Hello,

We sell process valves and fittings online, mostly to small plants and machine builders. We need a pneumatic quarter-turn actuator with spring return for our ball and butterfly valves. Air opens the valve, anticlockwise from above, and springs shut it when the air fails.

We will list it as 15 N m on the air stroke at 5.6 bar. To shut, our valves need 7 N m at the seat and 5 N m through the rest of the turn. Some sites have only 2.8 bar, and the same valves must still open there. Supply can reach 8.4 bar, and a jammed valve must not break the actuator. Expect damp plant rooms, -20 to 80 °C, and 500,000 cycles without regreasing.

It must fit ISO 5211 F03 and F05 flanges with an 11 mm square stem, and take VDI/VDE 3845 accessories on the top and a solenoid valve on the side, with G1/8 ports. Keep it within 285 mm long, 80 mm wide and 105 mm high, and under 2.2 kg.

Most returns come from valves that turn slightly past open or shut, so the buyer must be able to trim either end by 5° with hand tools. Some buyers will take the actuator apart. Nobody may be hit by a spring when they remove an end. Boxed, it must survive a 1 m drop.

We expect to sell 6,000 a year at a middle price, so cost matters, but not ahead of reliability. The maker is a pneumatics machine shop. It cannot pay for separate left- and right-hand tooling, and assembly is by hand at a bench with one small press.

Regards,
Purchasing

---

**What the valve asks for**

The hard cases pull against each other. Strong springs seat the valve, but 2.8 bar must compress them. I count 25 N of drag at each piston seal and a friction coefficient of 0.2 for worn guides. The strength case is a jammed valve at 8.4 bar with fresh grease.

**1. A scotch yoke, because the seat needs the most torque**

A rack and pinion has a constant lever. For the stroke chosen below it would be 30.5 mm / 1.59 rad = 19.2 mm. With the same springs it gives 2 × (208 − 25) N × 19.2 mm = 7.0 N m at the seat, before tooth friction. It would need stronger springs, and 2.8 bar would have to compress them.

In a yoke, a roller on the piston pushes a slotted disc, and the lever changes with angle. Here it is 32.6 mm closed, 14.9 mm near 45° and 27.8 mm open. The long lever falls where the springs are weakest. The price is less torque in mid-turn than a rack gives, where the valve needs less.

The rollers run 15 mm off the bore's axis. The slots stand at 50° when closed, so the closed end gets the longer lever. Each slot's centreline passes 2 mm beside the shaft's axis.

**2. Two 50 mm pistons in one bore**

One piston of the same area needs a 71 mm bore. With walls for threads and ports it will not fit in 80 mm. Two opposed pistons also turn the shaft as a couple.

At 2.8 bar each piston gets 0.28 × 1,963 = 550 N. At 45° this leaves 2 × (550 − 276 − 25) × 14.9 / 1.16 = 6.4 N m, where 1.16 is the friction divisor. A 45 mm bore would leave 3.7 N m and fail.

**3. One spring a side**

Each spring is 3.5 mm wire, 39.5 mm outside, with 7.5 working coils and a rate of 4.37 N/mm. It pushes 4.37 × 47.2 = 206 N closed and 340 N open.

- At the seat: 2 × (209 − 25) × 32.6 / 1.51 = 7.9 N m.
- At the weakest point, 30°: 2 × (259 − 25) × 16.2 / 1.25 = 6.1 N m.

Shear in the wire reaches 1.14 × 8 × 340 × 36 / (π × 3.5³) = 830 MPa on every stroke, so it is SiCr wire, shot-peened.

**4. An end that comes off safely**

Long cap screws could let a spring down gently, but it has 47 mm to expand. Instead, each spring is caged on its cap by a drawn cup and an M6 loading screw. When the cap comes off with the valve shut, the cup moves 0.76 mm and catches on the screw's head.

With the valve jammed open, the cup moves 31.3 mm before it catches. M6 × 16 cap screws would let go after 13 mm, and the cap would jump 18 mm. Fully threaded M6 × 40 screws hold for 40 − 3 = 37 mm.

A plain loading screw, 53 mm long, would leave the cap's thread after 19 turns inward and free the spring. A retaining ring on the screw, outside that thread, stops it after 4.3 turns, with 5.8 mm of thread still in the lock nut. The ring needs room to travel, so the screw is 63.5 mm long and the nut 28.5 mm tall.

**5. The same screw trims the open end**

Open, each piston crown stops on its screw's head at 90°. Turning both screws in shortens the opening by about 2.3° a turn. Turning them out makes the heads catch the cups early, which ends the closing push. Behind the screws, lugs on the caps stop the crowns at 91°. Closed, each piston's arm tips rest on the opposite crown at −1°, so only trimming the closed end needs a separate stop. A blind nut locks and covers each screw.

**6. Carrying the side thrust**

At a stall each roller sees at most (1,649 − 209 − 25) / cos 50° = 2,200 N, much of it sideways. Rollers and yoke are hardened O1 tool steel. Inward thrust goes to acetal shoes, 44 mm long, moulded in one with the shaft bushes. The pistons press them from opposite sides, so the thrust passes across. PTFE pads on the arms take the outward thrust.

**7. A shaft that goes in after the yoke**

The 48 mm yoke cannot pass the 22 mm shaft hole, so it enters along the bore. The stainless 303 shaft comes up from below, and two nested spring pins, 8 and 5 mm, lock them.

A jam gives 65 N m: 2 × 1,416 N × 32.6 mm / 1.41. The pins press the shaft's hole with 6 × 65,000 / (8 × 17²) = 169 MPa. Air pushes the shaft down with 0.84 × π/4 × (22² − 16²) = 150 N, and a circlip holds it.

**8. A body with two thick sides**

The body is 70.4 mm square and 134 mm long. The bore sits 2.5 mm off centre each way. This leaves 12.7 mm of wall at the ports and flange, and 7.7 mm elsewhere. Apart from shallow grooves, the outline is symmetric about a diagonal, so one cap fits both ends.

Port 4 feeds the middle chamber directly. Port 2 vents both spring chambers through a 4 mm gallery. The solenoid valve bolts to the side, so no hose is needed between it and the actuator.

**Making it, 6,000 a year**

- Body: 6063-T6 extrusion, sawn, machined on five sides and anodised. The long faces stay as extruded; only the ends, bores, seats and holes are cut. The cap screws' holes are tapped 38 mm deep, which takes a long-reach tap.
- Caps, pistons, lock nuts: die-cast A380, 12,000 of each from one die. They need draft, and only working faces are machined.
- Bushes and sliding seals: injection-moulded acetal and TPU.
- Shaft, yoke, rollers, support ring and centring ring: turned. The yoke and rollers are then hardened and ground.
- Springs: coiled, ground at the ends and shot-peened. Spring cups: drawn steel. Loading screws: cold-headed, then grooved. Pads: milled from PTFE sheet.
- Bought: O-rings, cap screws, roller pins, spring pins, washer, circlip and retaining rings.

**Putting it together**

1. Press both bushes outward from the greased bore.
2. Slide in the yoke, raise the shaft with its lower O-ring and drive the pins from an open end.
3. Fit the upper O-ring, support ring, washer and circlip.
4. Dress each piston with roller, pin, O-ring, seal and pads.
5. Turn the shaft to about 100° and push both pistons in together.
6. In the press, cage each spring on its cap. Wind the loading screw out until its groove stands clear of the cap, and push on the retaining ring. Fit the caps.
7. Set the stroke, lock the nuts, test, and press in the centring ring.

For service, each end comes off with four screws, backed off in turn, a few turns each.

**Check against the brief**

- 15 N m at 5.6 bar: met, 20.3 N m at the weakest point, near 40°.
- Shutting, 7 and 5 N m: met at the weakest point, 6.1. Not shown at the seat: 7.9 leaves 0.9 N m for the shaft seals' drag and the springs' tolerance and loss of load at 80 °C, which are to be worked out before the springs are ordered. A valve that needs the full 15 N m to shut is beyond these springs.
- Opening at 2.8 bar: met, 11 N m at the seat and 6.4 at the weakest point.
- Jam at 8.4 bar: missed on F03, which is rated at 32 N m against 65. F05 bears 125 N m. F03 orders need a regulator set to 4.6 bar: a jam then gives 2 × (903 − 209 − 25) × 32.6 / 1.41 = 31 N m, and 15.4 N m is left near 40°. Both pass by under 4% on guessed friction, so F03 waits until they are measured. The actuator's own parts are to be tested.
- Interfaces: met below and on top, with M5 on 36 mm, M6 on 50 mm, an 11 mm socket that air turns anticlockwise, and M5 at 80 × 30 mm. Not shown at the side: the G1/8 ports stand 2 mm above and below the pad's centreline, so whether a solenoid valve's seals cover them is to be checked. The centring ring fits F03 only; F05 valves are located by their screws and stem.
- Size: met as drawn, 279 × 70.4 × 92.4 mm against 285 × 80 × 105. The closed end's stop screw must stay within the limits too.
- Mass: not shown. The estimate, 2.05 kg, is only 7% under the 2.2 kg limit; a sample is to be weighed.
- Trim of 5°: met at the open end, up to 9°. Missed at the closed end, where trimming ends the springs' push but sets no hard stop. Only one end can be trimmed at a time, and the stroke never runs more than 1° past either end. The closed end needs its own stop screw, set from outside; where it can meet the yoke is to be worked out.
- Safe removal of an end: met by the sums. With the valve shut the cup catches after 0.76 mm; jammed open, after 31.3 mm, while the cap's screws hold for 37 mm. Whether the last screw bears the spring alone, and whether a retaining ring withstands a hard-turned screwdriver, are to be tested. The instructions say to vent the air, back the four screws off in turn, and never force a setting screw against its ring.
- Drop: to be tested. The lock nuts, 28.5 mm tall, and the shaft's head stick out and will be hit first. The box isn't designed yet; it must keep them off its walls.
- Damp, temperature and 500,000 cycles: to be tested. Unfilled PTFE pads and the springs are the likely limits: before the tests, the pads must change to a filled PTFE and the blackened springs need a coating against rust.
- No handed tooling, bench assembly: met. One cap and one piston serve both ends, and caging a spring takes about 210 N.
- Price: not costed.

**Next**

The model that follows has no adjustable closed stop yet. Items 1 to 3 and 5 hold up its release, 4 only sales on F03.

1. Jam a sample open, vent the air and, behind a guard, take an end off, down to the last screw.
2. Behind the same guard, wind a setting screw in hard against its ring. Check the thread left in the lock nut.
3. Lay out the closed stop.
4. At 4.6 bar, measure the jam torque with fresh grease and the opening torque with worn guides, and test how closely the regulator holds.
5. Settle the other points left open against the brief.

design.py (build123d, millimetres) builds the pieces and their assembly, and ends with product, the parts list, where each made piece names the folder of its shop programs. Its other words: bodies: what moves as one, the first standing still; joins: how the copies of a body hold; joints: a tree, each at 0 in the pose drawn; flexible: thin and springy; stops: copies that meet at the end of a range; loops: pins that close a linkage; springs: their two ends; order: each copy with the way it comes from, and how far; show: about six seconds of the product at work; stands: false if it is held, hung or bolted down; mounted: what a wall, door or bench holds; along: threaded on before the wire is fixed; part_of: the larger machine; yearly: how many are made in a year; spec: the ratings, loads, sizes and flows of such a product; drives: what moves each axis. Part 1 of 2:

FILE: design.py
"""Spring-return scotch-yoke quarter-turn actuator, bore 50, flange F03/F05, springs for 2.8 bar.

The bore runs along y and the shaft along z; the ports face +x. Drawn with the air off:
the springs hold it on its closed stop, one degree past square.
"""

from math import cos, hypot, pi, radians, sin, tan

from build123d import *


# Body: measured from the point where bore and shaft cross
BODY_LENGTH = 134
NEAR_SIDE = 32.7  # to the top and to the back
FAR_SIDE = 37.7  # to the port face and to the underside
MIDDLE = (FAR_SIDE - NEAR_SIDE) / 2  # the square's centre lies this far toward the ports, and down
SHELF_X, SHELF_DEPTH, SHELF_RUN = 22.2, 1.9, 0.9
BACK_R, FOOT_R, SHELF_R, STEP_R = 10.5, 8.5, 3, 0.5
BAND_LINES, BAND_LINE_R, BAND_LINE_DEPTH = (0, 13), 0.7, 0.4  # two lines along the back
FLUTES, FLUTE_PITCH, FLUTE_R, FLUTE_DEPTH, FLUTE_SPREAD = 3, 3.2, 1.6, 0.5, 11.6  # two groups along the underside
BORE = 50
SEAL_LEAD, SEAL_LEAD_ANGLE = 1.2, 30  # at each mouth that a seal enters
GALLERY_AT, GALLERY_D = (28, -8.7), 4  # from port 2 to the crescent in each cap
SEAT_D, SEAT_TOP, NECK_D = 22, 27.5, 16.5  # seat of both bushes, and the neck above it
UPPER_CORD, UPPER_GLAND_D, UPPER_GLAND_DEPTH = 2, 19.2, 3.7  # the O-ring goes in from above, after the shaft
SPOT_D, SPOT_DEPTH = 25, 0.4
SCREW_PITCH, SCREW_TAP = 52, 38  # deep, so that the cap's screws still hold when the cup catches
COUNTERSINK, LEAD_IN = 0.3, 0.5  # a side: at the mouths of small holes, and of bores
CAST_R = 0.8  # inside corners of the die castings

# VDI/VDE 3845: bracket holes on top, solenoid valve pad on the side
BRACKET_PITCH, M5_DEPTH = (30, 80), 8
PORT_PITCH, PORT_STAGGER, PAD_PITCH = 24, 2, 32
PORT_D, PORT_THREAD, PORT_DRILL = 9.728, 0.907, 8.8  # G1/8, ISO 228
PORT_TAP, PORT_DEPTH, FEED_D = 7.5, 10.5, 4

# ISO 5211 flanges F03 and F05
F03_CIRCLE, F05_CIRCLE, F05_DEPTH = 36, 50, 9
SPIGOT_D, SPIGOT_BORE, SPIGOT_SUNK, SPIGOT_PROUD = 25, 22.4, 2, 2
SPIGOT_PRESS, SPIGOT_PLAY = 0.05, 0.04  # tight in the body; 25 f8 in the valve
DRAIN_WIDTH, DRAIN_DEPTH = 2, 1.5  # across the ring's rim
SOCKET_AF, SOCKET_CORNERS, SOCKET_DEPTH = 11, 15, 13
SOCKET_PILOT, SOCKET_PILOT_DEPTH, SOCKET_MOUTH, SOCKET_CONE = 11.5, 15.5, 16.5, 118

# Scotch yoke; angles count from the valve's closed position
TRAVEL, OVERTRAVEL, TRIM = 90, 1, 9  # the fixed stops lie OVERTRAVEL beyond the ends; the loading screws take up to TRIM off one end
ROLLER_OFFSET = 15  # from the bore's axis
SLOT_SKEW = 2  # each slot passes this far beside the shaft's axis
SLOT_ANGLE = 50  # from the cross direction, when closed
SLOT_WIDTH, SLOT_START, SLOT_MOUTH_R = 8.1, 14.7, 0.8
YOKE_D, YOKE_BORE, YOKE_THICK, YOKE_CHAMFER = 48, 17, 12, 0.6
ROLLER_D, ROLLER_BORE, ROLLER_LENGTH, ROLLER_CHAMFER = 8, 5.05, 14, 0.3
PIN_D, PIN_LENGTH, PIN_CHAMFER = 5, 28, 0.5
LOCK_PIN_D, INNER_PIN_D, INNER_PIN_BORE, LOCK_PIN_LENGTH = 8, 5, 3, 45

# Shaft; its head is to VDI/VDE 3845
SHAFT_D, SHAFT_PLAY = 16, 0.04
SHAFT_TOP = NEAR_SIDE + 20
HEAD_D, HEAD_AF, HEAD_LENGTH, HEAD_CONE, HEAD_CHAMFER = 14.5, 10, 13, 1, 0.8
DRIVE_SLOT, HEAD_TAP = 4, 12
SHAFT_FOOT = -FAR_SIDE + 0.2
COLLAR_D, COLLAR_TOP, JOURNAL_D, JOURNAL_TOP = 21.5, -29.5, 19, -19
YOKE_SEAT_TOP, YOKE_SEAT_LEAD = 5.2, 0.9
LOWER_CORD, LOWER_GLAND_D, LOWER_GLAND_WIDTH = 2, 18.8, 2.6
LOWER_SEAL_Z, LOWER_RING_BORE = -32.4, 18.5
RING_D, RING_BORE, RING_THICK, WASHER_THICK = 22, 16.3, 1.2, 0.5
RING_SPIGOT_D, RING_SPIGOT = 19.1, 1.2  # keeps the O-ring below its lead-in
RING_Z = NEAR_SIDE - SPOT_DEPTH
CLIP_Z = RING_Z + RING_THICK + WASHER_THICK
CLIP_THICK, CLIP_GROOVE_D, CLIP_GROOVE_WIDTH = 1, 15.2, 1.1  # DIN 471, for a shaft of 16
CLIP_BACK, CLIP_LUG, CLIP_EYE, CLIP_ANGLE = 2.2, 3.7, 1.7, 212

# Bushes: z is measured from the bore's axis
BUSH_PLAY, BUSH_NOSE, END_FLOAT, BUSH_DRAFT = 0.12, 0.8, 0.25, 0.6
BUSH_PRESS, CRUSH_RIBS, CRUSH_RIB_R, CRUSH = 0.08, 6, 0.6, 0.1  # the ribs still grip the seat where the head has shrunk below it
UPPER_BUSH_PLAY = 0.25  # as moulded: its bearing lies inside the head, and closes as that is pressed in
BUSH_PARTING, BUSH_SHOULDER = 22.3, 18
SHOE_WIDTH, SHOE_LENGTH, SHOE_CORNER_R, SHOE_LEAD, SADDLE_PLAY = 19.5, 44, 1.5, 1, 0.15
SHOE_WALL, SHOE_HUB_D, SHOE_RIB_Y, SHOE_POCKET_TOP = 2.2, 21.2, 13.4, 22

# Piston: z runs from the crown's inner face along the arm
CROWN_Y = 25  # from the shaft's axis, on the closed stop
PISTON_D, CROWN_WEB, CROWN_SEAT, CROWN_LENGTH = 49, 3.5, 8, 9.5
RIM_BORE, CUP_SEAT_D, CUP_SEAT_LEAD, HUB_D, HUB_BORE = 38, 40.4, 0.9, 19, 14
CROWN_RIBS, CROWN_RIB, CROWN_DRAFT = 6, 2.2, 4.5
BAND_Z, BAND_WIDTH, BAND_BORE, BAND_LAND, BAND_CROWN = -4.6, 7, 47.8, 5.4, 0.05
BAND_GROOVE_D, BAND_GROOVE_WIDTH = 47.55, 7.2
PISTON_CORD, PISTON_RING_BORE, PISTON_GLAND_D, PISTON_GLAND_WIDTH = 2.5, 43, 43.4, 3.3
ARM_R, ARM_HALF, ARM_INSIDE, ARM_DRAFT = 24.4, 16.2, 8.7, 0.8
FORK_HALF, FORK_DRAFT, TIE_X, TIE_LENGTH = 6.6, 1.5, 20.5, 8
RAIL_X, RAIL_START, RAIL_LEAD, PIN_PRESS, PIN_DRILL = 9.85, 2.5, (0.8, 2), 0.02, 4.8
PAD_WIDTH, PAD_LENGTH, PAD_THICK, PAD_ANGLE, PAD_PLAY, PAD_PRESS = 5.5, 46, 2.2, 29, 0.05, 0.06

# Cap: z runs outward from its seal face
FLANGE_DRAFT, FLANGE_EDGE_R, FLANGE_STEP_R = 1.5, 1, 1.5
FLANGE_THICK, FLANGE_RIM = 10.4, (52, 7.5)  # at the dome; radius and thickness beyond the corners
DOME_FOOT, DOME_WAIST, DOME_SHOULDER = (27.9, 10), (26.8, 25), (24.3, 41)  # radius and height
DOME_FOOT_R, DOME_EDGE_R = 2, 3.5
BOSS_D, BOSS_FOOT_D, BOSS_TOP = 24.8, 28, 44
SCOOP_PATH_R, SCOOP_HALF, SCOOP_FLOOR, SCOOP_RISE = 31.3, 4.8, 7, 7  # an elliptic hollow round the port side and underside
SCOOP_BLEND = 1  # along its outer rim
SCOOP_RUN_OUT = ((31, 8, 5.1), (30.3, 16, 6.1), (29.5, 24, 7.5), (28.8, 33, 8.8))  # x, y and half width, up to the shelf
COUNTERBORE_D, CLEARANCE_D, SCREW_SEAT, CORE_DRAFT = 11.6, 6.6, 3, 4
ROOM_MOUTH_R, ROOM_FLOOR_R, ROOM_DEPTH = 25, 21.6, 38
WELL_D, WELL_FLOOR, POST_D, POST_FOOT_D, POST_END = 16.6, 38.5, 11, 20, 29.5
CAP_RIBS, CAP_RIB, CAP_RIB_R, CAP_RIB_DRAFT = 6, 2.8, 21.3, 1.6  # guide the spring
CRESCENT_R, CRESCENT_DEPTH = 28.2, 4.2  # cores the flange inside the O-ring, and opens the gallery into the dome
CORE_HOLES, CORE_HOLE_D, CORE_HOLE_DEPTH = ((-14.4, 28.4), (17.8, 28.8), (33.9, -19.5)), 3.6, 5.6  # and outside it
LUG_LENGTH, PILOT_D = 1.5, 49.8  # the ribs run on into the bore
CAP_RING_BORE, FACE_CORD, FACE_GLAND_DEPTH, FACE_GLAND_WIDTH = 60, 2, 1.5, 2.7
NUT_RING_BORE, NUT_GLAND_D, CAP_GLAND_D = 18, 22.2, 64.4

# Lock nut
NUT_FLANK = ((12.1, 11.3), (9, 18.5), (4.3, 26.3))  # radius and height
NUT_HEIGHT, NUT_FLANGE, NUT_FLAT_R, NUT_BLEND, NUT_ANGLE = 28.5, 12.9, 1.6, 0.8, 130
NUT_AF, NUT_DRAFT = 13.9, 1  # at the root of the flats, before paint: for a 14 spanner, ISO 272
NUT_SPIGOT_D, NUT_SPIGOT, NUT_TAP = 15, 5, 16.5
NUT_ROOM_D, NUT_ROOM = 10.5, 5.5  # the retaining ring travels in here; the thread starts at this height

# Spring cartridge
SPRING_D, SPRING_WIRE, SPRING_COILS, SPRING_FREE = 39.5, 3.5, 7.5, 118
CUP_D, CUP_FLANGE_D, CUP_HEIGHT, CUP_SHEET, CUP_NOSE_R, CUP_ROOT_R, CUP_HOLE = 29, 40, 32, 1.2, 4, 1.5, 7
LOADER_LENGTH, LOADER_HEAD_D, LOADER_HEAD, LOADER_BLANK, LOADER_NECK = 63.5, 10, 4, 5.35, 26.5
LOADER_GROOVE, LOADER_GROOVE_D, LOADER_GROOVE_WIDTH = 46.7, 4, 0.74  # outside the cap's thread
RETAINER_D, RETAINER_THICK, RETAINER_MOUTH = 9.3, 0.7, 3.2  # DIN 6799; keeps the screw from being wound in out of the cap
LOADER_KEY, LOADER_KEY_DEPTH, LOADER_SLOT, LOADER_SLOT_DEPTH = 4, 2.4, 1, 2
CAP_SCREW_LENGTH = 40

# Ratings
NOMINAL_BAR, MAX_BAR, NOMINAL_TORQUE, SHEAR_MODULUS = 5.6, 8.4, 15, 81500
GREASED, WORN, SEAL_DRAG = 0.1, 0.2, 25  # friction of guides and rollers, and N at each piston's seal


def roller_y(turn):
    """How far a roller stands beyond the shaft's axis, with the shaft opened by turn."""
    slot = radians(SLOT_ANGLE - turn)
    return (ROLLER_OFFSET * sin(slot) - SLOT_SKEW) / cos(slot)


def lever(turn):
    """Piston travel for a radian of the shaft: the yoke's lever arm."""
    slot = radians(SLOT_ANGLE - turn)
    return (ROLLER_OFFSET - SLOT_SKEW * sin(slot)) / cos(slot) ** 2


def slope(angle):
    return tan(radians(angle))


def polar(radius, angle):
    return radius * cos(radians(angle)), radius * sin(radians(angle))


AXIS_Z = FAR_SIDE + SPIGOT_PROUD
END_Y = BODY_LENGTH / 2
SWING = OVERTRAVEL + TRAVEL
STROKE = roller_y(-OVERTRAVEL) - roller_y(TRAVEL)
PIN_REACH = CROWN_Y + roller_y(-OVERTRAVEL)
ARM_LENGTH = 2 * CROWN_Y  # closed, the tips stand on the opposite crown
CUP_Y = CROWN_Y + CROWN_SEAT
LOADER_Y = CROWN_Y + STROKE + CROWN_WEB + LOADER_HEAD  # open, the crown stands on the head
CUP_GAP = CUP_Y + CUP_HEIGHT - CUP_SHEET - LOADER_Y  # closed, the cup is still clear of the head
SPRING_FITTED = END_Y + ROOM_DEPTH - CUP_Y - CUP_SHEET
SPRING_RATE = SHEAR_MODULUS * SPRING_WIRE**4 / (8 * (SPRING_D - SPRING_WIRE) ** 3 * SPRING_COILS)
LUG_FACE = ARM_HALF - PIN_REACH * slope(ARM_DRAFT)
PAD_FLOOR = BORE / 2 - PAD_PLAY - PAD_THICK
SHOE_Z = YOKE_THICK / 2 + END_FLOAT

SCREW_HOLES = [(MIDDLE + i * SCREW_PITCH / 2, -MIDDLE + j * SCREW_PITCH / 2) for i, j in ((-1, 1), (1, 1), (1, -1), (-1, -1))]
BRACKET_HOLES = [(i * BRACKET_PITCH[0] / 2, j * BRACKET_PITCH[1] / 2) for i, j in ((-1, 1), (1, 1), (1, -1), (-1, -1))]
F03_HOLES = [polar(F03_CIRCLE / 2, 45 + 90 * k) for k in range(4)]
F05_HOLES = [polar(F05_CIRCLE / 2, 45 + 90 * k) for k in range(4)]
PORT_2, PORT_4 = [(k * PORT_PITCH / 2, -MIDDLE + k * PORT_STAGGER) for k in (-1, 1)]
PAD_HOLES = [(y, -MIDDLE + k * PAD_PITCH / 2) for y, k in ((PORT_2[0], 1), (0, 1), (PORT_4[0], -1), (0, -1))]
CAP_RIB_START = -45  # on the diagonal, so that no rib covers the gallery
COARSE = {5: 0.8, 6: 1}
ABOVE = (Align.CENTER, Align.CENTER, Align.MIN)
BELOW = (Align.CENTER, Align.CENTER, Align.MAX)


def air_force(bar):
    return bar / 10 * pi * BORE**2 / 4


def spring_force(turn):
    return SPRING_RATE * (SPRING_FREE - SPRING_FITTED + roller_y(-OVERTRAVEL) - roller_y(turn))


def torque(bar, turn, friction=WORN):
    """N m at the shaft: air less springs, or at 0 bar the springs alone; seals, rollers and guides take their share."""
    push, side = air_force(bar) - spring_force(turn), slope(SLOT_ANGLE - turn)
    reach = PIN_REACH - BAND_Z
    moment = ROLLER_OFFSET + reach * side  # about the sliding seal, for each newton on the roller
    span = min(reach - roller_y(turn), ARM_LENGTH) if push * moment > 0 else PAD_LENGTH  # to the shoes, or to the pads' ends
    rubbing = abs(moment / span) + abs(moment / span - side) + abs(side) * PIN_D / ROLLER_D
    return 2 * (abs(push) - SEAL_DRAG) * lever(turn) / (1 + friction * rubbing) / 1000


def outline(corners, plane=Plane.XY):
    """A closed outline through (u, v) or (u, v, corner radius)."""
    with BuildSketch() as shape:
        with BuildLine():
            Polyline([c[:2] for c in corners], close=True)
        make_face()
        for u, v, r in (c for c in corners if len(c) == 3):
            fillet(shape.vertices().sort_by_distance((u, v, 0))[0], r)
    return plane * shape.sketch


def turned(corners):
    """The solid of revolution about z of an outline in (radius, z)."""
    with BuildPart() as solid:
        revolve(outline(corners, Plane.XZ), Axis.Z)
    return solid.part


def tapped_hole(d, depth, point=140):
    """A countersunk blind thread below z = 0, with the tap drill's run-on and point."""
    core, floor = (d - COARSE[d]) / 2, -depth - 2 * COARSE[d]
    return turned([(0, 0), (d / 2 + COUNTERSINK, 0), (d / 2, -COUNTERSINK), (d / 2, -depth), (core, -depth), (core, floor), (0, floor - core / slope(point / 2))])


def square_section(step_r):
    """Outline of body and cap. It is symmetric about a diagonal, so that one cap fits both ends."""
    shelf = NEAR_SIDE - SHELF_DEPTH
    upper = [(SHELF_X, NEAR_SIDE, step_r), (SHELF_X + SHELF_RUN, shelf, STEP_R), (FAR_SIDE, shelf, SHELF_R)]
    lower = [(-v, -u, r) for u, v, r in reversed(upper)]
    return outline([(-NEAR_SIDE, NEAR_SIDE, BACK_R), *upper, (FAR_SIDE, -FAR_SIDE, FOOT_R), *lower][::-1])


def body_section():
    """The extrusion's outside, in x and z."""
    with BuildSketch() as section:
        add(square_section(STEP_R))
        with Locations([(-NEAR_SIDE - BAND_LINE_R + BAND_LINE_DEPTH, z) for z in BAND_LINES]):
            Circle(BAND_LINE_R, mode=Mode.SUBTRACT)
        with Locations((0, -FAR_SIDE - FLUTE_R + FLUTE_DEPTH)), GridLocations(FLUTE_SPREAD, 0, 2, 1), GridLocations(FLUTE_PITCH, 0, FLUTES, 1):
            Circle(FLUTE_R, mode=Mode.SUBTRACT)
    return section.sketch


def make_body():
    top = Plane.XY.offset(NEAR_SIDE)
    underside = Plane((0, 0, -FAR_SIDE), z_dir=(0, 0, -1))
    port_face = Plane.YZ.offset(FAR_SIDE)
    m5, cap_thread, f05_thread = tapped_hole(5, M5_DEPTH), tapped_hole(6, SCREW_TAP), tapped_hole(6, F05_DEPTH)
    port = turned([(0, 0), (PORT_D / 2 + COUNTERSINK, 0), (PORT_D / 2, -COUNTERSINK), (PORT_D / 2, -PORT_TAP), (PORT_DRILL / 2, -PORT_TAP), (PORT_DRILL / 2, -PORT_DEPTH), (0, -PORT_DEPTH)])
    lead = SEAL_LEAD * slope(SEAL_LEAD_ANGLE)
    bore = turned([(0, -END_Y), (BORE / 2 + lead, -END_Y), (BORE / 2, SEAL_LEAD - END_Y), (BORE / 2, END_Y - SEAL_LEAD), (BORE / 2 + lead, END_Y), (0, END_Y)])
    recess, gland = SPIGOT_SUNK - FAR_SIDE, RING_Z - UPPER_GLAND_DEPTH
    shaft_way = turned([
        (0, -FAR_SIDE), (SPIGOT_D / 2, -FAR_SIDE), (SPIGOT_D / 2, recess), (SEAT_D / 2 + lead, recess), (SEAT_D / 2, recess + SEAL_LEAD),
        (SEAT_D / 2, SEAT_TOP), (NECK_D / 2, SEAT_TOP), (NECK_D / 2, gland), (UPPER_GLAND_D / 2, gland), (UPPER_GLAND_D / 2, RING_Z - SEAL_LEAD),
        (UPPER_GLAND_D / 2 + lead, RING_Z), (SPOT_D / 2, RING_Z), (SPOT_D / 2, NEAR_SIDE), (0, NEAR_SIDE)])
    with BuildPart() as body:
        with BuildSketch(Plane.XZ):
            add(body_section())
            with Locations(GALLERY_AT):
                Circle(GALLERY_D / 2, mode=Mode.SUBTRACT)
        extrude(amount=END_Y, both=True)
        add(bore, rotation=(90, 0, 0), mode=Mode.SUBTRACT)
        add(shaft_way, mode=Mode.SUBTRACT)
        for side in (-1, 1):
            with Locations([Plane((x, side * END_Y, z), z_dir=(0, side, 0)) for x, z in SCREW_HOLES]):
                add(cap_thread, mode=Mode.SUBTRACT)
        for face, holes, hole in ((top, BRACKET_HOLES, m5), (underside, F03_HOLES, m5), (underside, F05_HOLES, f05_thread), (port_face, PAD_HOLES, m5), (port_face, [PORT_2, PORT_4], port)):
            with Locations(face), Locations(holes):
                add(hole, mode=Mode.SUBTRACT)
        with Locations(port_face), Locations(PORT_4):
            Cylinder(FEED_D / 2, FAR_SIDE / 2, align=BELOW, mode=Mode.SUBTRACT)
    return body.part


def cap_scoop():
    """The crescent that runs round the dome and widens toward both shelves."""
    side = [(x, y, 0, half) for x, y, half in reversed(SCOOP_RUN_OUT)]
    turn = [(*polar(SCOOP_PATH_R, a), a, SCOOP_HALF) for a in range(0, -91, -15)]
    under = [(-y, -x, -90, half) for x, y, half in SCOOP_RUN_OUT]
    with BuildPart() as scoop:
        for x, y, angle, half in side + turn + under:
            with BuildSketch(Plane((x, y, SCOOP_FLOOR + SCOOP_RISE), (0, 0, 1), (*polar(1, angle - 90), 0))):
                Ellipse(SCOOP_RISE, half)
        loft()
    return scoop.part


def cap_flange():
    """The square plate with its coned face, the blend into the dome, and the crescent."""
    foot, top = DOME_FOOT[0] + 0.1, FLANGE_THICK + 3
    crown = turned([(0, 0), (FLANGE_RIM[0], 0), FLANGE_RIM, (foot, FLANGE_THICK, DOME_FOOT_R), (foot - 1, top), (0, top)])
    scoop = cap_scoop()
    with BuildPart() as flange:
        extrude(square_section(FLANGE_STEP_R), amount=top + 1, taper=FLANGE_DRAFT)
        add(crown, mode=Mode.INTERSECT)
        face = flange.faces().filter_by(GeomType.CONE).sort_by(SortBy.AREA)[-1]
        fillet(face.outer_wire().edges(), FLANGE_EDGE_R)
        add(scoop, mode=Mode.SUBTRACT)
        fillet(flange.edges().filter_by(GeomType.BSPLINE).sort_by(SortBy.LENGTH)[-1], SCOOP_BLEND)
    return flange.part


def cap_ribs():
    """Six ribs that guide the spring, before their ends are cut to the pilot."""
    height, width = ROOM_DEPTH + LUG_LENGTH + 1, CRESCENT_R / 2
    lean = height * slope(CAP_RIB_DRAFT)
    with BuildPart() as ribs:
        with PolarLocations(CAP_RIB_R + width / 2, CAP_RIBS, CAP_RIB_START), Locations((0, 0, height / 2 - LUG_LENGTH)):
            Wedge(width, height, CAP_RIB, -lean, -lean, width, CAP_RIB + lean, rotation=(90, 0, 0))
    return ribs.part


def cap_cores(stock=0):
    """All that the die's core takes out from the seal face: spring room, crescent and six small holes."""
    lean = slope(CORE_DRAFT)
    room = turned([
        (0, -stock), (ROOM_MOUTH_R + stock * lean, -stock), (ROOM_FLOOR_R, ROOM_DEPTH, 1.5), (POST_FOOT_D / 2, ROOM_DEPTH, 1),
        (POST_D / 2 + 0.4, ROOM_DEPTH - 3.5, 1.5), (POST_D / 2, POST_END, CAST_R), (0, POST_END)])
    crescent, hole = (
        turned([(0, -stock), (r + stock * lean, -stock), (r - depth * lean, depth, CAST_R), (0, depth)])
        for r, depth in ((CRESCENT_R, CRESCENT_DEPTH), (CORE_HOLE_D / 2, CORE_HOLE_DEPTH)))
    ribs = cap_ribs()
    with BuildPart() as cores:
        add(room)
        with Locations((MIDDLE, -MIDDLE)):
            add(crescent)
        add(ribs, mode=Mode.SUBTRACT)
        flanks = cores.faces().filter_by(GeomType.PLANE).filter_by(lambda f: abs(f.normal_at().Z) < 0.1)
        fillet([e for e in flanks.edges() if e.center().Z > 0.1 and hypot(e.center().X, e.center().Y) > CAP_RIB_R + 0.1], 0.6)
        with Locations([*CORE_HOLES, *((-y, -x) for x, y in CORE_HOLES)]):
            add(hole)
    return cores.part


def cap_dome():
    with BuildPart() as dome:
        with BuildSketch(Plane.XZ) as section:
            with BuildLine():
                ThreePointArc(DOME_FOOT, DOME_WAIST, DOME_SHOULDER)
                Polyline(DOME_SHOULDER, (BOSS_FOOT_D / 2, DOME_SHOULDER[1] + 0.4), (BOSS_D / 2, BOSS_TOP), (0, BOSS_TOP), (0, 1), (DOME_FOOT[0] + 0.5, 1), DOME_FOOT)
            make_face()
            for corner in (DOME_SHOULDER, (BOSS_FOOT_D / 2, DOME_SHOULDER[1])):
                fillet(section.vertices().sort_by_distance((*corner, 0))[0], DOME_EDGE_R)
        revolve(axis=Axis.Z)
    return dome.part


def make_cap():
    gland_r, gland_floor, lean = NUT_GLAND_D / 2, BOSS_TOP - FACE_GLAND_DEPTH, slope(CORE_DRAFT)
    well = turned([
        (0, WELL_FLOOR), (WELL_D / 2 - (gland_floor - WELL_FLOOR) * lean, WELL_FLOOR, CAST_R), (WELL_D / 2, gland_floor), (gland_r, gland_floor), (gland_r, BOSS_TOP), (0, BOSS_TOP)])
    screw_hole = turned([
        (0, 0), (CLEARANCE_D / 2, 0), (CLEARANCE_D / 2 + SCREW_SEAT * lean, SCREW_SEAT), (COUNTERBORE_D / 2 - (FLANGE_THICK - SCREW_SEAT) * lean, SCREW_SEAT),
        (COUNTERBORE_D / 2, FLANGE_THICK), (COUNTERBORE_D / 2 + 0.5, DOME_WAIST[1] + 10), (0, DOME_WAIST[1] + 10)])
    flange, dome, cores = cap_flange(), cap_dome(), cap_cores()
    lugs = cap_ribs() & turned([(0, -LUG_LENGTH), (PILOT_D / 2, -LUG_LENGTH), (PILOT_D / 2, 0), (0, 0)])
    with BuildPart() as cap:
        add([flange, dome])
        add([cores, well], mode=Mode.SUBTRACT)
        add(lugs)
        Cylinder(3, BOSS_TOP, align=ABOVE, mode=Mode.SUBTRACT)  # M6 for the loading screw
        with Locations(SCREW_HOLES):
            add(screw_hole, mode=Mode.SUBTRACT)
        # The O-ring is centred on the square, so that it encloses the gallery too
        with BuildSketch(), Locations((MIDDLE, -MIDDLE)):
            Circle(CAP_GLAND_D / 2)
            Circle(CAP_GLAND_D / 2 - FACE_GLAND_WIDTH, mode=Mode.SUBTRACT)
        extrude(amount=FACE_GLAND_DEPTH, mode=Mode.SUBTRACT)
    return cap.part


def make_lock_nut():
    (base_r, _), _, (nose_r, nose_z) = NUT_FLANK
    spigot_r = NUT_SPIGOT_D / 2
    run_out = NUT_AF / 2 - (NUT_HEIGHT - NUT_FLANGE) * slope(NUT_DRAFT)
    flat = outline([(NUT_AF / 2, NUT_FLANGE + 0.3, NUT_FLAT_R), (base_r + 1, NUT_FLANGE - 0.3), (base_r + 1, NUT_HEIGHT), (run_out, NUT_HEIGHT)], Plane.XZ)
    thread = tapped_hole(6, NUT_TAP, 118)
    with BuildPart() as nut:
        with BuildSketch(Plane.XZ) as section:
            with BuildLine():
                flank = ThreePointArc(*NUT_FLANK)
                TangentArc((nose_r, nose_z), (1, NUT_HEIGHT), tangent=flank % 1)
                Polyline((1, NUT_HEIGHT), (0, NUT_HEIGHT), (0, -NUT_SPIGOT), (spigot_r - NUT_SPIGOT * slope(CORE_DRAFT), -NUT_SPIGOT), (spigot_r, 0), (base_r + 0.2, 0), NUT_FLANK[0])
            make_face()
            fillet(section.vertices().sort_by_distance((spigot_r, 0, 0))[0], 0.6)
        add(revolve(axis=Axis.Z, mode=Mode.PRIVATE), rotation=(0, 0, 90))
        cutter = extrude(flat, amount=base_r, both=True, mode=Mode.SUBTRACT)
        mirror(cutter, Plane.YZ, mode=Mode.SUBTRACT)
        cone = max(nut.faces(), key=lambda f: len(f.inner_wires()))  # the face that both flats cut into
        fillet([e for wire in cone.inner_wires() for e in wire.edges()], NUT_BLEND)
        with Locations((0, 0, NUT_ROOM)):
            Cylinder(NUT_ROOM_D / 2, NUT_ROOM + NUT_SPIGOT, align=BELOW, mode=Mode.SUBTRACT)
        with Locations(Plane((0, 0, NUT_ROOM), z_dir=(0, 0, -1))):
            add(thread, mode=Mode.SUBTRACT)
    return nut.part


def pad_places():
    """The floors of a piston's two pad seats; x runs along the arm, and z points out toward the bore."""
    return [Plane((*polar(PAD_FLOOR, a), ARM_LENGTH / 2), (0, 0, 1), (*polar(1, a), 0)).location for a in (PAD_ANGLE, -PAD_ANGLE)]


def piston_arm(stock=0):
    """The forked arm as cast, rooted in the crown's inner face; stock is on its tips."""
    length, (rise, run) = ARM_LENGTH + stock, RAIL_LEAD
    gap = FORK_HALF + (length - TIE_LENGTH) * slope(FORK_DRAFT)
    fork = outline([(-FORK_HALF, TIE_LENGTH, 2), (FORK_HALF, TIE_LENGTH, 2), (gap, length), (-gap, length)], Plane.YZ)
    yoke_room = outline([(-FORK_HALF + 0.2, 0), (FORK_HALF - 0.2, 0), (FORK_HALF, TIE_LENGTH + 2), (-FORK_HALF, TIE_LENGTH + 2)], Plane.YZ)
    tie = outline([(0, 0), (TIE_X - 0.6, 0, 1.5), (TIE_X, TIE_LENGTH + 2), (0, TIE_LENGTH + 2)], Plane.XZ)
    nose = outline([(RAIL_X + k * rise, ARM_LENGTH + (k - 1) * run) for k in (-2, 2)] + [(RAIL_X - 2 * rise, ARM_LENGTH + run)], Plane.XZ)  # leads the rail onto the shoes
    with BuildPart() as room:
        extrude(yoke_room, amount=BORE, both=True)
        extrude(tie, amount=BORE, both=True, mode=Mode.INTERSECT)
    with BuildPart() as arm:
        with BuildSketch() as root:
            Circle(ARM_R)
            with Locations((ARM_INSIDE, 0)):
                Rectangle(ARM_R, 2 * ARM_HALF, align=(Align.MIN, Align.CENTER), mode=Mode.INTERSECT)
            fillet(root.vertices(), 1.5)
        extrude(amount=length, taper=ARM_DRAFT)
        extrude(fork, amount=BORE, both=True, mode=Mode.SUBTRACT)
        extrude(nose, amount=BORE, both=True, mode=Mode.SUBTRACT)
        add(room.part, mode=Mode.SUBTRACT)
        Cylinder(BORE, 1, align=BELOW)
        fillet(arm.faces().filter_by(Plane.XY).group_by(Axis.Z)[1][0].inner_wires()[0].edges(), CAST_R)
        split(bisect_by=Plane.XY)
    return arm.part


def crown_pockets(stock=0):
    """The hollows between the ribs on the spring side of the crown, as cast."""
    lean, mouth = (CROWN_SEAT - CROWN_WEB) * slope(CROWN_DRAFT), -CROWN_SEAT - stock
    ring = turned([(HUB_D / 2 + lean, -CROWN_WEB), (RIM_BORE / 2 - lean, -CROWN_WEB), (RIM_BORE / 2, mouth), (HUB_D / 2, mouth)])
    centre = turned([(0, -CROWN_WEB), (HUB_BORE / 2 - lean, -CROWN_WEB, 1), (HUB_BORE / 2, mouth), (0, mouth)])
    with BuildPart() as pockets:
        add(ring)
        with BuildSketch(Plane.XY.offset(-CROWN_LENGTH)), PolarLocations(HUB_BORE / 2, CROWN_RIBS):
            Rectangle(RIM_BORE / 2, CROWN_RIB, align=(Align.MIN, Align.CENTER))
        extrude(amount=CROWN_LENGTH, taper=-CROWN_DRAFT, mode=Mode.SUBTRACT)
        fillet([e for e in pockets.edges() if e.center().Z > mouth + 0.1], CAST_R)
        add(centre)
    return pockets.part


def make_piston():
    r, band_r, gland_r = PISTON_D / 2, BAND_GROOVE_D / 2, PISTON_GLAND_D / 2
    band, gland = BAND_GROOVE_WIDTH / 2, PISTON_GLAND_WIDTH / 2
    crown = turned([
        (0, 0), (r, 0), (r, BAND_Z + band), (band_r, BAND_Z + band), (band_r, BAND_Z + gland), (gland_r, BAND_Z + gland),
        (gland_r, BAND_Z - gland), (band_r, BAND_Z - gland), (band_r, BAND_Z - band), (r, BAND_Z - band), (r, LEAD_IN - CROWN_LENGTH), (r - LEAD_IN, -CROWN_LENGTH),
        (CUP_SEAT_D / 2 + CUP_SEAT_LEAD, -CROWN_LENGTH), (CUP_SEAT_D / 2, CUP_SEAT_LEAD - CROWN_LENGTH), (CUP_SEAT_D / 2, -CROWN_SEAT), (0, -CROWN_SEAT)])
    pin_r, pin_floor = (PIN_D - PIN_PRESS) / 2, -LUG_FACE - PIN_LENGTH / 2
    pin_hole = turned([  # blind: the pin is pressed down onto its floor; its m6 size adds to the grip
        (0, 1), (PIN_D / 2 + COUNTERSINK + 1, 1), (pin_r, -COUNTERSINK), (pin_r, pin_floor + PIN_CHAMFER), (PIN_DRILL / 2, pin_floor + PIN_CHAMFER), (PIN_DRILL / 2, pin_floor), (0, pin_floor)])
    arm, pockets = piston_arm(), crown_pockets()
    with BuildPart() as piston:
        add(crown)
        add(pockets, mode=Mode.SUBTRACT)
        add(arm)
        Cylinder(r, 3 * ARM_LENGTH, mode=Mode.INTERSECT)
        with Locations((RAIL_X, 0, RAIL_START)):  # the rail that slides on the bushes
            Box(RAIL_X, BORE, ARM_LENGTH, align=(Align.MAX, Align.CENTER, Align.MIN), mode=Mode.SUBTRACT)
        with Locations(Plane((ROLLER_OFFSET, LUG_FACE, PIN_REACH), z_dir=(0, 1, 0))):
            add(pin_hole, mode=Mode.SUBTRACT)
        with BuildSketch(*pad_places()):
            SlotOverall(PAD_LENGTH, PAD_WIDTH)
        extrude(amount=2 * PAD_THICK, mode=Mode.SUBTRACT)
    return piston.part


def make_pad():
    """A guide strip, arched to the bore. Its end at the roller takes outward thrust; its end at the crown keeps inward thrust from cocking the seal."""
    with BuildPart() as pad:
        with BuildSketch():
            SlotOverall(PAD_LENGTH, PAD_WIDTH + PAD_PRESS)
        extrude(amount=2 * PAD_THICK)
        with Locations((0, 0, -PAD_FLOOR)):
            Cylinder(BORE / 2 - PAD_PLAY, 2 * PAD_LENGTH, rotation=(0, 90, 0), mode=Mode.INTERSECT)
    return pad.part


def make_sliding_seal():
    """Seal and guide band in one: it floats on its O-ring, and bears on the groove's lands long before the crown could touch the bore. Drawn as moulded."""
    inner, outer, half = BAND_BORE / 2, BORE / 2, BAND_WIDTH / 2
    lean = half * slope(BUSH_DRAFT)
    return turned([(inner + lean, -half), (outer - 0.25, -half), (outer + BAND_CROWN, -BAND_LAND / 2), (outer + BAND_CROWN, BAND_LAND / 2), (outer - 0.25, half), (inner - lean, half)])


def chamfered_ring(outer, inner, length, edge, align=Align.CENTER):
    with BuildPart() as ring:
        Cylinder(outer / 2, length, align=align)
        chamfer(ring.edges().filter_by(GeomType.CIRCLE), edge)
        Hole(inner / 2)
    return ring.part


def make_roller():
    return chamfered_ring(ROLLER_D, ROLLER_BORE, ROLLER_LENGTH, ROLLER_CHAMFER)


def make_yoke():
    """The slots run along x; the pin hole lies along the bore when the valve is closed."""
    blank = chamfered_ring(YOKE_D, YOKE_BORE, YOKE_THICK, YOKE_CHAMFER)
    with BuildPart() as yoke:
        with BuildSketch() as plan:
            Circle(YOKE_D / 2)
            with PolarLocations(0, 2), Locations((SLOT_START + YOKE_D / 4, SLOT_SKEW)):
                SlotCenterToCenter(YOKE_D / 2, SLOT_WIDTH, mode=Mode.SUBTRACT)
            fillet([v for v in plan.vertices() if abs(v.X) > SLOT_START + 1], SLOT_MOUTH_R)
        extrude(amount=YOKE_THICK / 2, both=True)
        add(blank, mode=Mode.INTERSECT)
        chamfer(yoke.edges().filter_by(GeomType.CIRCLE).filter_by(lambda e: abs(e.radius - YOKE_BORE / 2) < 0.01), LEAD_IN)
        with Locations([Plane((*polar(YOKE_D / 2, a), 0), z_dir=(*polar(1, a), 0)) for a in (SLOT_ANGLE - 90, SLOT_ANGLE + 90)]):
            CounterSinkHole(LOCK_PIN_D / 2, LOCK_PIN_D / 2 + LEAD_IN, YOKE_D / 2, 90)
    return yoke.part


def socket_section():
    """ISO 5211 double square, with its corners cut back."""
    with BuildSketch() as socket:
        Rectangle(SOCKET_AF, SOCKET_AF)
        Rectangle(SOCKET_AF, SOCKET_AF, rotation=45)
        RegularPolygon(SOCKET_CORNERS / 2, 8, major_radius=False, rotation=22.5, mode=Mode.INTERSECT)
    return socket.sketch


def shaft_profile():
    """The turned outside, in (radius, z) from the foot up."""
    collar, journal, r, head = COLLAR_D / 2, (JOURNAL_D - SHAFT_PLAY) / 2, (SHAFT_D - SHAFT_PLAY) / 2, HEAD_D / 2
    seat, head_z = (YOKE_BORE - SHAFT_PLAY) / 2, SHAFT_TOP - HEAD_LENGTH
    return [
        (collar - 0.5, SHAFT_FOOT), (collar, SHAFT_FOOT + 0.5), (collar, COLLAR_TOP - 0.3), (collar - 0.3, COLLAR_TOP), (journal, COLLAR_TOP), (journal, JOURNAL_TOP),
        (seat, JOURNAL_TOP + journal - seat), (seat, YOKE_SEAT_TOP), (r, YOKE_SEAT_TOP + YOKE_SEAT_LEAD),
        (r, head_z - HEAD_CONE), (head, head_z), (head, SHAFT_TOP - HEAD_CHAMFER), (head - HEAD_CHAMFER, SHAFT_TOP)]


SHAFT_GROOVES = [  # diameter, lower flank and width
    (LOWER_GLAND_D, LOWER_SEAL_Z - LOWER_GLAND_WIDTH / 2, LOWER_GLAND_WIDTH),
    (CLIP_GROOVE_D, CLIP_Z + CLIP_THICK - CLIP_GROOVE_WIDTH, CLIP_GROOVE_WIDTH),
]


def make_shaft():
    blank = turned([(0, SHAFT_FOOT), *shaft_profile(), (0, SHAFT_TOP)])
    pilot_r, pilot_top = SOCKET_PILOT / 2, SHAFT_FOOT + SOCKET_PILOT_DEPTH
    cone = (SOCKET_MOUTH / 2 - pilot_r) / slope(SOCKET_CONE / 2)  # leads the valve's stem in
    pilot = turned([(0, SHAFT_FOOT), (SOCKET_MOUTH / 2, SHAFT_FOOT), (pilot_r, SHAFT_FOOT + cone), (pilot_r, pilot_top), (0, pilot_top + pilot_r * slope(20))])
    thread, socket = tapped_hole(6, HEAD_TAP), socket_section()
    with BuildPart() as shaft:
        add(blank)
        for d, z, width in SHAFT_GROOVES:
            with BuildSketch(Plane.XY.offset(z)):
                Circle(SEAT_D)
                Circle(d / 2, mode=Mode.SUBTRACT)
            extrude(amount=width, mode=Mode.SUBTRACT)
        add(pilot, mode=Mode.SUBTRACT)
        extrude(Plane.XY.offset(SHAFT_FOOT) * socket, amount=SOCKET_DEPTH, mode=Mode.SUBTRACT)
        with Locations((0, 0, SHAFT_TOP)):
            add(thread, mode=Mode.SUBTRACT)
            Box(SHAFT_D, DRIVE_SLOT, DRIVE_SLOT, align=BELOW, mode=Mode.SUBTRACT)
            with GridLocations(0, HEAD_AF + SHAFT_D, 1, 2):
                Box(SHAFT_D, SHAFT_D, HEAD_LENGTH, align=BELOW, mode=Mode.SUBTRACT)
        with Locations(Plane.XZ.offset(YOKE_BORE / 2)):
            CounterSinkHole(LOCK_PIN_D / 2, LOCK_PIN_D / 2 + LEAD_IN, 2 * YOKE_BORE, 90)
    return shaft.part


def shoe_pocket(start, end):
    """Cores a shoe from the yoke's side, between its hub, its cross rib and its end wall."""
    with BuildPart() as pocket:
        for z in (SHOE_Z, SHOE_POCKET_TOP):
            lean = (z - SHOE_Z) * slope(BUSH_DRAFT)
            with BuildSketch(Plane.XY.offset(z)) as section:
                with Locations((0, (start + end) / 2)):
                    Rectangle(SHOE_WIDTH - 2 * (SHOE_WALL + lean), end - start - 2 * lean)
                Circle(SHOE_HUB_D / 2 + lean, mode=Mode.SUBTRACT)
                fillet(section.vertices(), 1 - lean)
        loft()
        fillet(pocket.edges().group_by(Axis.Z)[-1], 0.5)
    return pocket.part


def bush(top, bore):
    """A round head, pushed tight into the body's seat, on a shoe that reaches past both rollers. bore is the shaft's way, in (radius, z) upward.

    The two pistons' rails press the shoe from opposite sides, and its cross walls pass that thrust from one to the other.
    Its saddle lies in the cylinder bore and lines it up with the rails.
    """
    r, end = (SEAT_D + BUSH_PRESS) / 2, SHOE_LENGTH / 2
    waist = r - (BUSH_PARTING - BUSH_SHOULDER) * slope(BUSH_DRAFT)
    head = turned([(0, BUSH_SHOULDER - 2), (waist - 2, BUSH_SHOULDER - 2), (waist, BUSH_SHOULDER), (r, BUSH_PARTING), (r, SEAT_TOP - BUSH_NOSE), (r - BUSH_NOSE * slope(30), top), (0, top)])
    rib = turned([(0, BUSH_PARTING), (CRUSH_RIB_R, BUSH_PARTING), (CRUSH_RIB_R, SEAT_TOP - 2 * BUSH_NOSE), (CRUSH_RIB_R - 2 * CRUSH, SEAT_TOP - BUSH_NOSE), (0, SEAT_TOP - BUSH_NOSE)])
    shaft_way = turned([(0, SHOE_Z), *bore, (0, top)])
    pockets = [shoe_pocket(0, SHOE_RIB_Y), shoe_pocket(SHOE_RIB_Y + SHOE_WALL, end - SHOE_WALL)]
    side = outline([(SHOE_LEAD - end, SHOE_Z), (end - SHOE_LEAD, SHOE_Z), (end, SHOE_Z + SHOE_LEAD), (end + 1, top), (-end - 1, top), (-end, SHOE_Z + SHOE_LEAD)], Plane.YZ)  # leads the yoke in
    with BuildPart() as piece:
        with BuildSketch(Plane.XY.offset(BUSH_PARTING)):
            RectangleRounded(SHOE_WIDTH, SHOE_LENGTH, SHOE_CORNER_R)
        extrude(amount=BUSH_PARTING - SHOE_Z, both=True, taper=BUSH_DRAFT)
        extrude(side, amount=SHOE_WIDTH, both=True, mode=Mode.INTERSECT)
        Cylinder(BORE / 2 - SADDLE_PLAY, SHOE_LENGTH + 2, rotation=(90, 0, 0), mode=Mode.INTERSECT)
        add(head)
        with PolarLocations(r + CRUSH - CRUSH_RIB_R, CRUSH_RIBS):
            add(rib)
        with PolarLocations(0, 2):
            add(pockets, mode=Mode.SUBTRACT)
        add(shaft_way, mode=Mode.SUBTRACT)
    return piece.part


def make_upper_bush():
    r, edge = (SHAFT_D + UPPER_BUSH_PLAY) / 2, COUNTERSINK
    mouth = r + (BUSH_PARTING - SHOE_Z) * slope(BUSH_DRAFT)
    return bush(SEAT_TOP, [(mouth + edge, SHOE_Z), (mouth, SHOE_Z + edge), (r, BUSH_PARTING), (r, SEAT_TOP - edge), (r + edge, SEAT_TOP)])


def make_lower_bush():
    """Its bore is stepped: it clears the yoke's seat, and carries the journal that holds the drive socket."""
    r, journal, edge = (YOKE_BORE + BUSH_PLAY) / 2, (JOURNAL_D + BUSH_PLAY) / 2, COUNTERSINK
    top, step, lean = -COLLAR_TOP - END_FLOAT, -JOURNAL_TOP - 2 * END_FLOAT, slope(BUSH_DRAFT)
    mouth, neck = journal + (top - step) * lean, step - journal + r
    return bush(top, [(r, SHOE_Z), (r + (neck - SHOE_Z) * lean, neck), (journal, step, 1), (mouth, top - edge), (mouth + edge, top)])


def make_support_ring():
    inner, outer, spigot, edge = RING_BORE / 2, RING_D / 2, RING_SPIGOT_D / 2, 0.2
    return turned([(inner, -RING_SPIGOT), (spigot - edge, -RING_SPIGOT), (spigot, edge - RING_SPIGOT), (spigot, 0), (outer, 0), (outer, RING_THICK - edge), (outer - edge, RING_THICK), (inner, RING_THICK)])


def spigot_profile():
    """The centring ring's outside, in (radius, z) from the valve's end."""
    free, tight, edge = (SPIGOT_D - SPIGOT_PLAY) / 2, (SPIGOT_D + SPIGOT_PRESS) / 2, COUNTERSINK
    top = SPIGOT_PROUD + SPIGOT_SUNK
    return [(free - edge, 0), (free, edge), (free, SPIGOT_PROUD), (tight, SPIGOT_PROUD + 0.2), (tight, top - edge), (tight - edge, top)]


def make_centring_ring():
    """ISO 5211 F03 spigot."""
    blank = turned([(SPIGOT_BORE / 2, 0), *spigot_profile(), (SPIGOT_BORE / 2, SPIGOT_PROUD + SPIGOT_SUNK)])
    with BuildPart() as ring:
        add(blank)
        Box(DRAIN_WIDTH, SPIGOT_D, DRAIN_DEPTH, align=(Align.CENTER, Align.MAX, Align.MIN), mode=Mode.SUBTRACT)
    return ring.part


def cup_inside():
    """The face that the punch forms, in (radius, z) from the root of the flange to the axis."""
    r = CUP_D / 2 - CUP_SHEET
    return [(r, 0, CUP_ROOT_R + CUP_SHEET), (r, CUP_HEIGHT - CUP_SHEET, CUP_NOSE_R), (0, CUP_HEIGHT - CUP_SHEET)]


def cup_outside():
    return [(CUP_D / 2, CUP_SHEET, CUP_ROOT_R), (CUP_D / 2, CUP_HEIGHT, CUP_NOSE_R + CUP_SHEET), (0, CUP_HEIGHT)]


def make_spring_cup():
    shell = turned([(CUP_FLANGE_D / 2, 0), (CUP_FLANGE_D / 2, CUP_SHEET), *cup_outside(), *cup_inside()[::-1]])
    with BuildPart() as cup:
        add(shell)
        Hole(CUP_HOLE / 2)
    return cup.part


def make_loading_screw():
    """M6, with a plain shank where the cup runs. A key in the head squeezes the spring; a screwdriver in the tip sets the stroke."""
    head, neck = LOADER_HEAD_D / 2, LOADER_BLANK / 2
    groove, groove_end = LOADER_GROOVE, LOADER_GROOVE + LOADER_GROOVE_WIDTH
    blank = turned([
        (0, -LOADER_HEAD), (head, -LOADER_HEAD, 0.4), (head, 0), (neck, 0, 0.2), (neck, LOADER_NECK), (3, LOADER_NECK),
        (3, groove), (LOADER_GROOVE_D / 2, groove), (LOADER_GROOVE_D / 2, groove_end), (3, groove_end), (3, LOADER_LENGTH), (0, LOADER_LENGTH)])
    with BuildPart() as screw:
        add(blank)
        with BuildSketch(Plane.XY.offset(-LOADER_HEAD)):
            RegularPolygon(LOADER_KEY / 2, 6, major_radius=False)
        extrude(amount=LOADER_KEY_DEPTH, mode=Mode.SUBTRACT)
        with Locations((0, 0, LOADER_LENGTH)):
            Box(LOADER_HEAD_D, LOADER_SLOT, LOADER_SLOT_DEPTH, align=BELOW, mode=Mode.SUBTRACT)
    return screw.part


def tube(outer, inner, length):
    with BuildPart() as piece:
        Cylinder(outer / 2, length, align=ABOVE)
        Hole(inner / 2)
    return piece.part


def make_spring():
    return tube(SPRING_D, SPRING_D - 2 * SPRING_WIRE, SPRING_FITTED)


# Bought parts
def make_washer():
    return tube(RING_D, SHAFT_D + 0.1, WASHER_THICK)


def make_circlip():
    """DIN 471, as it sits in its groove; the gap is on +x."""
    r = CLIP_GROOVE_D / 2
    eyes, tip = [polar(r + CLIP_LUG / 2 + 0.2, a) for a in (14, -14)], r + CLIP_LUG
    lugs = outline([(0, 0), polar(r + 1, -38), (*polar(tip, -24), 1), (tip, 0), (*polar(tip, 24), 1), polar(r + 1, 38)])
    with BuildPart() as clip:
        with BuildSketch():
            with Locations((-0.5, 0)):
                Circle(r + CLIP_BACK - 0.5)
            add(lugs)
            with Locations((r, 0)):
                Rectangle(3 * CLIP_LUG, 1.5, mode=Mode.SUBTRACT)
            Circle(r, mode=Mode.SUBTRACT)
            with Locations(eyes):
                Circle(CLIP_EYE / 2, mode=Mode.SUBTRACT)
        extrude(amount=CLIP_THICK)
    return clip.part


def make_retaining_ring():
    """DIN 6799, as it sits in its groove; the mouth is on +x."""
    disc = tube(RETAINER_D, LOADER_GROOVE_D, RETAINER_THICK)
    with BuildPart() as ring:
        add(disc)
        Box(RETAINER_D, RETAINER_MOUTH, RETAINER_THICK, align=(Align.MIN, Align.CENTER, Align.MIN), mode=Mode.SUBTRACT)
    return ring.part


def make_spring_pin(d, bore):
    """DIN 1481, as driven in."""
    half = LOCK_PIN_LENGTH / 2
    sleeve = turned([(bore / 2, -half), (d / 2 - 0.3, -half), (d / 2, d / 4 - half), (d / 2, half - d / 4), (d / 2 - 0.3, half), (bore / 2, half)])
    with BuildPart() as pin:
        add(sleeve)
        Box(d, d / 10, LOCK_PIN_LENGTH, align=(Align.MIN, Align.CENTER, Align.CENTER), mode=Mode.SUBTRACT)
    return pin.part


def make_roller_pin():
    with BuildPart() as pin:
        Cylinder(PIN_D / 2, PIN_LENGTH)
        chamfer(pin.edges().filter_by(GeomType.CIRCLE), PIN_CHAMFER)
    return pin.part


def make_cap_screw():
    """ISO 4762 M6, threaded up to the head."""
    blank = turned([(0, -CAP_SCREW_LENGTH), (2.4, -CAP_SCREW_LENGTH), (3, 0.6 - CAP_SCREW_LENGTH), (3, 0), (5, 0), (5, 6, 0.7), (3, 6), (0, 4.3)])
    with BuildPart() as screw:
        add(blank)
        with BuildSketch(Plane.XY.offset(6)):
            RegularPolygon(2.5, 6, major_radius=False, rotation=30)
        extrude(amount=-3.3, mode=Mode.SUBTRACT)
    return screw.part


def make_o_ring(bore, cord):
    with BuildPart() as ring:
        Torus((bore + cord) / 2, cord / 2)
    return ring.part

CENTRE = Pos(0, 0, AXIS_Z)
CAPS = [CENTRE * Plane((0, -END_Y, 0), (1, 0, 0), (0, -1, 0)).location, CENTRE * Plane((0, END_Y, 0), (0, 0, -1), (0, 1, 0)).location]
PISTONS = [CENTRE * Plane((0, k * CROWN_Y, 0), (k, 0, 0), (0, -k, 0)).location for k in (-1, 1)]
ROLLERS = [(k * ROLLER_OFFSET, -k * roller_y(-OVERTRAVEL), AXIS_Z) for k in (-1, 1)]
SHAFT = CENTRE * Rot(0, 0, -OVERTRAVEL)
LOCK_PINS = SHAFT * Rot(90, 0, 0)

if __name__ == "__main__":
    cap, nut, piston, pad, seal, roller = make_cap(), make_lock_nut(), make_piston(), make_pad(), make_sliding_seal(), make_roller()
    spring, cup, loader, retainer, screw, pin = make_spring(), make_spring_cup(), make_loading_screw(), make_retaining_ring(), make_cap_screw(), make_roller_pin()
    piston_ring, cap_ring, nut_ring = make_o_ring(PISTON_RING_BORE, PISTON_CORD), make_o_ring(CAP_RING_BORE, FACE_CORD), make_o_ring(NUT_RING_BORE, FACE_CORD)
    assembly = Compound(children=[
        CENTRE * make_body(),  # Body-1
        make_centring_ring(),  # Centring ring-1
        CENTRE * make_upper_bush(),  # Upper bush-1
        CENTRE * Rot(180, 0, 0) * make_lower_bush(),  # Lower bush-1
        CENTRE * Pos(0, 0, RING_Z) * make_support_ring(),  # Support ring-1
        SHAFT * make_shaft(),  # Shaft-1
        SHAFT * Rot(0, 0, 180 - SLOT_ANGLE) * make_yoke(),  # Yoke-1
        LOCK_PINS * make_spring_pin(LOCK_PIN_D, INNER_PIN_D),  # Outer yoke pin-1
        LOCK_PINS * Rot(0, 0, 180) * make_spring_pin(INNER_PIN_D, INNER_PIN_BORE),  # Inner yoke pin-1
        CENTRE * Pos(0, 0, RING_Z - (UPPER_GLAND_DEPTH + RING_SPIGOT) / 2) * make_o_ring(SHAFT_D, UPPER_CORD),  # Upper shaft O-ring-1
        CENTRE * Pos(0, 0, LOWER_SEAL_Z) * make_o_ring(LOWER_RING_BORE, LOWER_CORD),  # Lower shaft O-ring-1
        CENTRE * Pos(0, 0, RING_Z + RING_THICK) * make_washer(),  # Washer-1
        CENTRE * Pos(0, 0, CLIP_Z) * Rot(0, 0, CLIP_ANGLE) * make_circlip(),  # Circlip-1
        *[at * piston for at in PISTONS],  # Piston
        *[at * Pos(0, 0, BAND_Z) * piston_ring for at in PISTONS],  # Piston O-ring
        *[at * Pos(0, 0, BAND_Z) * seal for at in PISTONS],  # Sliding seal
        *[at * seat * pad for at in PISTONS for seat in pad_places()],  # Pad
        *[Pos(at) * pin for at in ROLLERS],  # Roller pin
        *[Pos(at) * roller for at in ROLLERS],  # Roller
        *[at * cap for at in CAPS],  # Cap
        *[at * Pos(MIDDLE, -MIDDLE, FACE_GLAND_DEPTH / 2) * cap_ring for at in CAPS],  # Cap O-ring
        *[at * Pos(*hole, SCREW_SEAT) * screw for at in CAPS for hole in SCREW_HOLES],  # Cap screw
        *[at * Pos(0, 0, CUP_Y - END_Y) * cup for at in CAPS],  # Spring cup
        *[at * Pos(0, 0, ROOM_DEPTH - SPRING_FITTED) * spring for at in CAPS],  # Spring
        *[at * Pos(0, 0, LOADER_Y - END_Y) * loader for at in CAPS],  # Loading screw
        *[at * Pos(0, 0, LOADER_Y - END_Y + LOADER_GROOVE + LOADER_GROOVE_WIDTH - RETAINER_THICK) * retainer for at in CAPS],  # Retaining ring
        *[at * Pos(0, 0, BOSS_TOP - FACE_GLAND_DEPTH / 2) * nut_ring for at in CAPS],  # Nut O-ring
        *[at * Pos(0, 0, BOSS_TOP) * Rot(0, 0, NUT_ANGLE) * nut for at in CAPS],  # Lock nut
    ])


def made(folder, material, finish, **more):
    return {"folder": folder, "material": material, "finish": finish, **more}


def o_ring(bore, cord, compound):
    return {"bought": f"ORING {bore:g}x{cord:g}", "material": f"rubber {compound}", "finish": "black rubber"}


def thread(male, start, end):
    return {"male": male, "d": 6, "pitch": COARSE[6], "from": start, "to": end}


def mouth(port):
    return [FAR_SIDE - 2, port[0], AXIS_Z + port[1]]


def both(*names):
    return [[f"{name}-{n}" for name in names] for n in (1, 2)]


def setting(n, end):
    """With its nut backed off and the pistons at mid-stroke, a loading screw turns in to shorten the opening, or out to shorten the closing.

    One end is trimmed at a time, with both screws alike. Turned out, the head catches the cup and ends the spring's push; the thread's run-out ends that travel, and the retaining ring ends the way in.
    """
    axis, turn = [0, 2 * n - 3, 0], 360 / COARSE[6]
    at = [0, axis[1] * (END_Y + BOSS_TOP), AXIS_Z]
    inward, outward = roller_y(TRAVEL) - roller_y(TRAVEL - TRIM), CUP_GAP + roller_y(-OVERTRAVEL) - roller_y(TRIM)
    nut_run = LOADER_Y + LOADER_LENGTH - END_Y - BOSS_TOP - NUT_ROOM
    return [
        {"name": f"{end} screw", "type": "screw", "on": "housing", "moves": f"{end} screw", "at": at, "axis": axis, "pitch": COARSE[6],
         "range": [round(inward * turn), round(outward * turn)], "after": {f"{end} nut": NUT_SPIGOT * turn, "shaft": TRAVEL / 2}, "holds_by": [f"Lock nut-{n}", f"Cap-{n}"]},
        {"name": f"{end} nut", "type": "screw", "on": f"{end} screw", "moves": f"{end} nut", "at": at, "axis": axis, "pitch": COARSE[6],
         "range": [0, round(nut_run * turn)], "comes_out": True}]


def piston_steps(n):
    side = 2 * n - 3
    return [{"group": f"piston {n}", "steps": [
        {"put": [f"Piston-{n}"]},
        {"put": [f"Roller-{n}"], "from": [0, -side, 0], "travel": 20},
        {"put": [f"Roller pin-{n}"], "from": [0, 0, 1], "travel": 35},
        {"put": [f"Piston O-ring-{n}"], "from": [0, side, 0], "travel": 12},
        {"put": [f"Sliding seal-{n}"], "from": [0, side, 0], "travel": 12},
        *({"put": [f"Pad-{2 * n - 1 + k}"], "from": list((PISTONS[n - 1] * seat).z_axis.direction), "travel": 8} for k, seat in enumerate(pad_places()))]},
        {"put": [f"@piston {n}"], "from": [0, side, 0], "travel": 100}]


def cartridge_steps(n):
    side = 2 * n - 3
    return [{"group": f"cartridge {n}", "steps": [
        {"put": [f"Cap-{n}"]},
        {"put": [f"Spring-{n}"], "from": [0, -side, 0], "travel": 50},
        {"put": [f"Spring cup-{n}"], "from": [0, -side, 0], "travel": 40},
        {"put": [f"Loading screw-{n}"], "from": [0, -side, 0], "travel": 100},
        {"put": [f"Retaining ring-{n}"], "from": [0, side, 0], "travel": 20},
        {"put": [f"Cap O-ring-{n}"], "from": [0, -side, 0], "travel": 45}]},
        {"put": [f"@cartridge {n}"], "from": [0, side, 0], "travel": 45},
        {"put": [f"Cap screw-{4 * n - k}" for k in range(4)], "from": [0, side, 0], "travel": 55},
        {"put": [f"Nut O-ring-{n}"], "from": [0, side, 0], "travel": 12},
        {"put": [f"Lock nut-{n}"], "from": [0, side, 0], "travel": 25}]


PAINT = "#cfcfce paint"
SLOT_WAY = [*polar(1, 180 - SLOT_ANGLE - OVERTRAVEL), 0]
PIN_WAY = list(LOCK_PINS.z_axis.direction)

# Supply: compressed air alone, 2.8 to 8.4 bar at port 4; port 2 breathes. There is no motor, board, sensor or cable.
product = {
    "name": "Spring-return pneumatic quarter-turn actuator",
    "yearly": 6000,
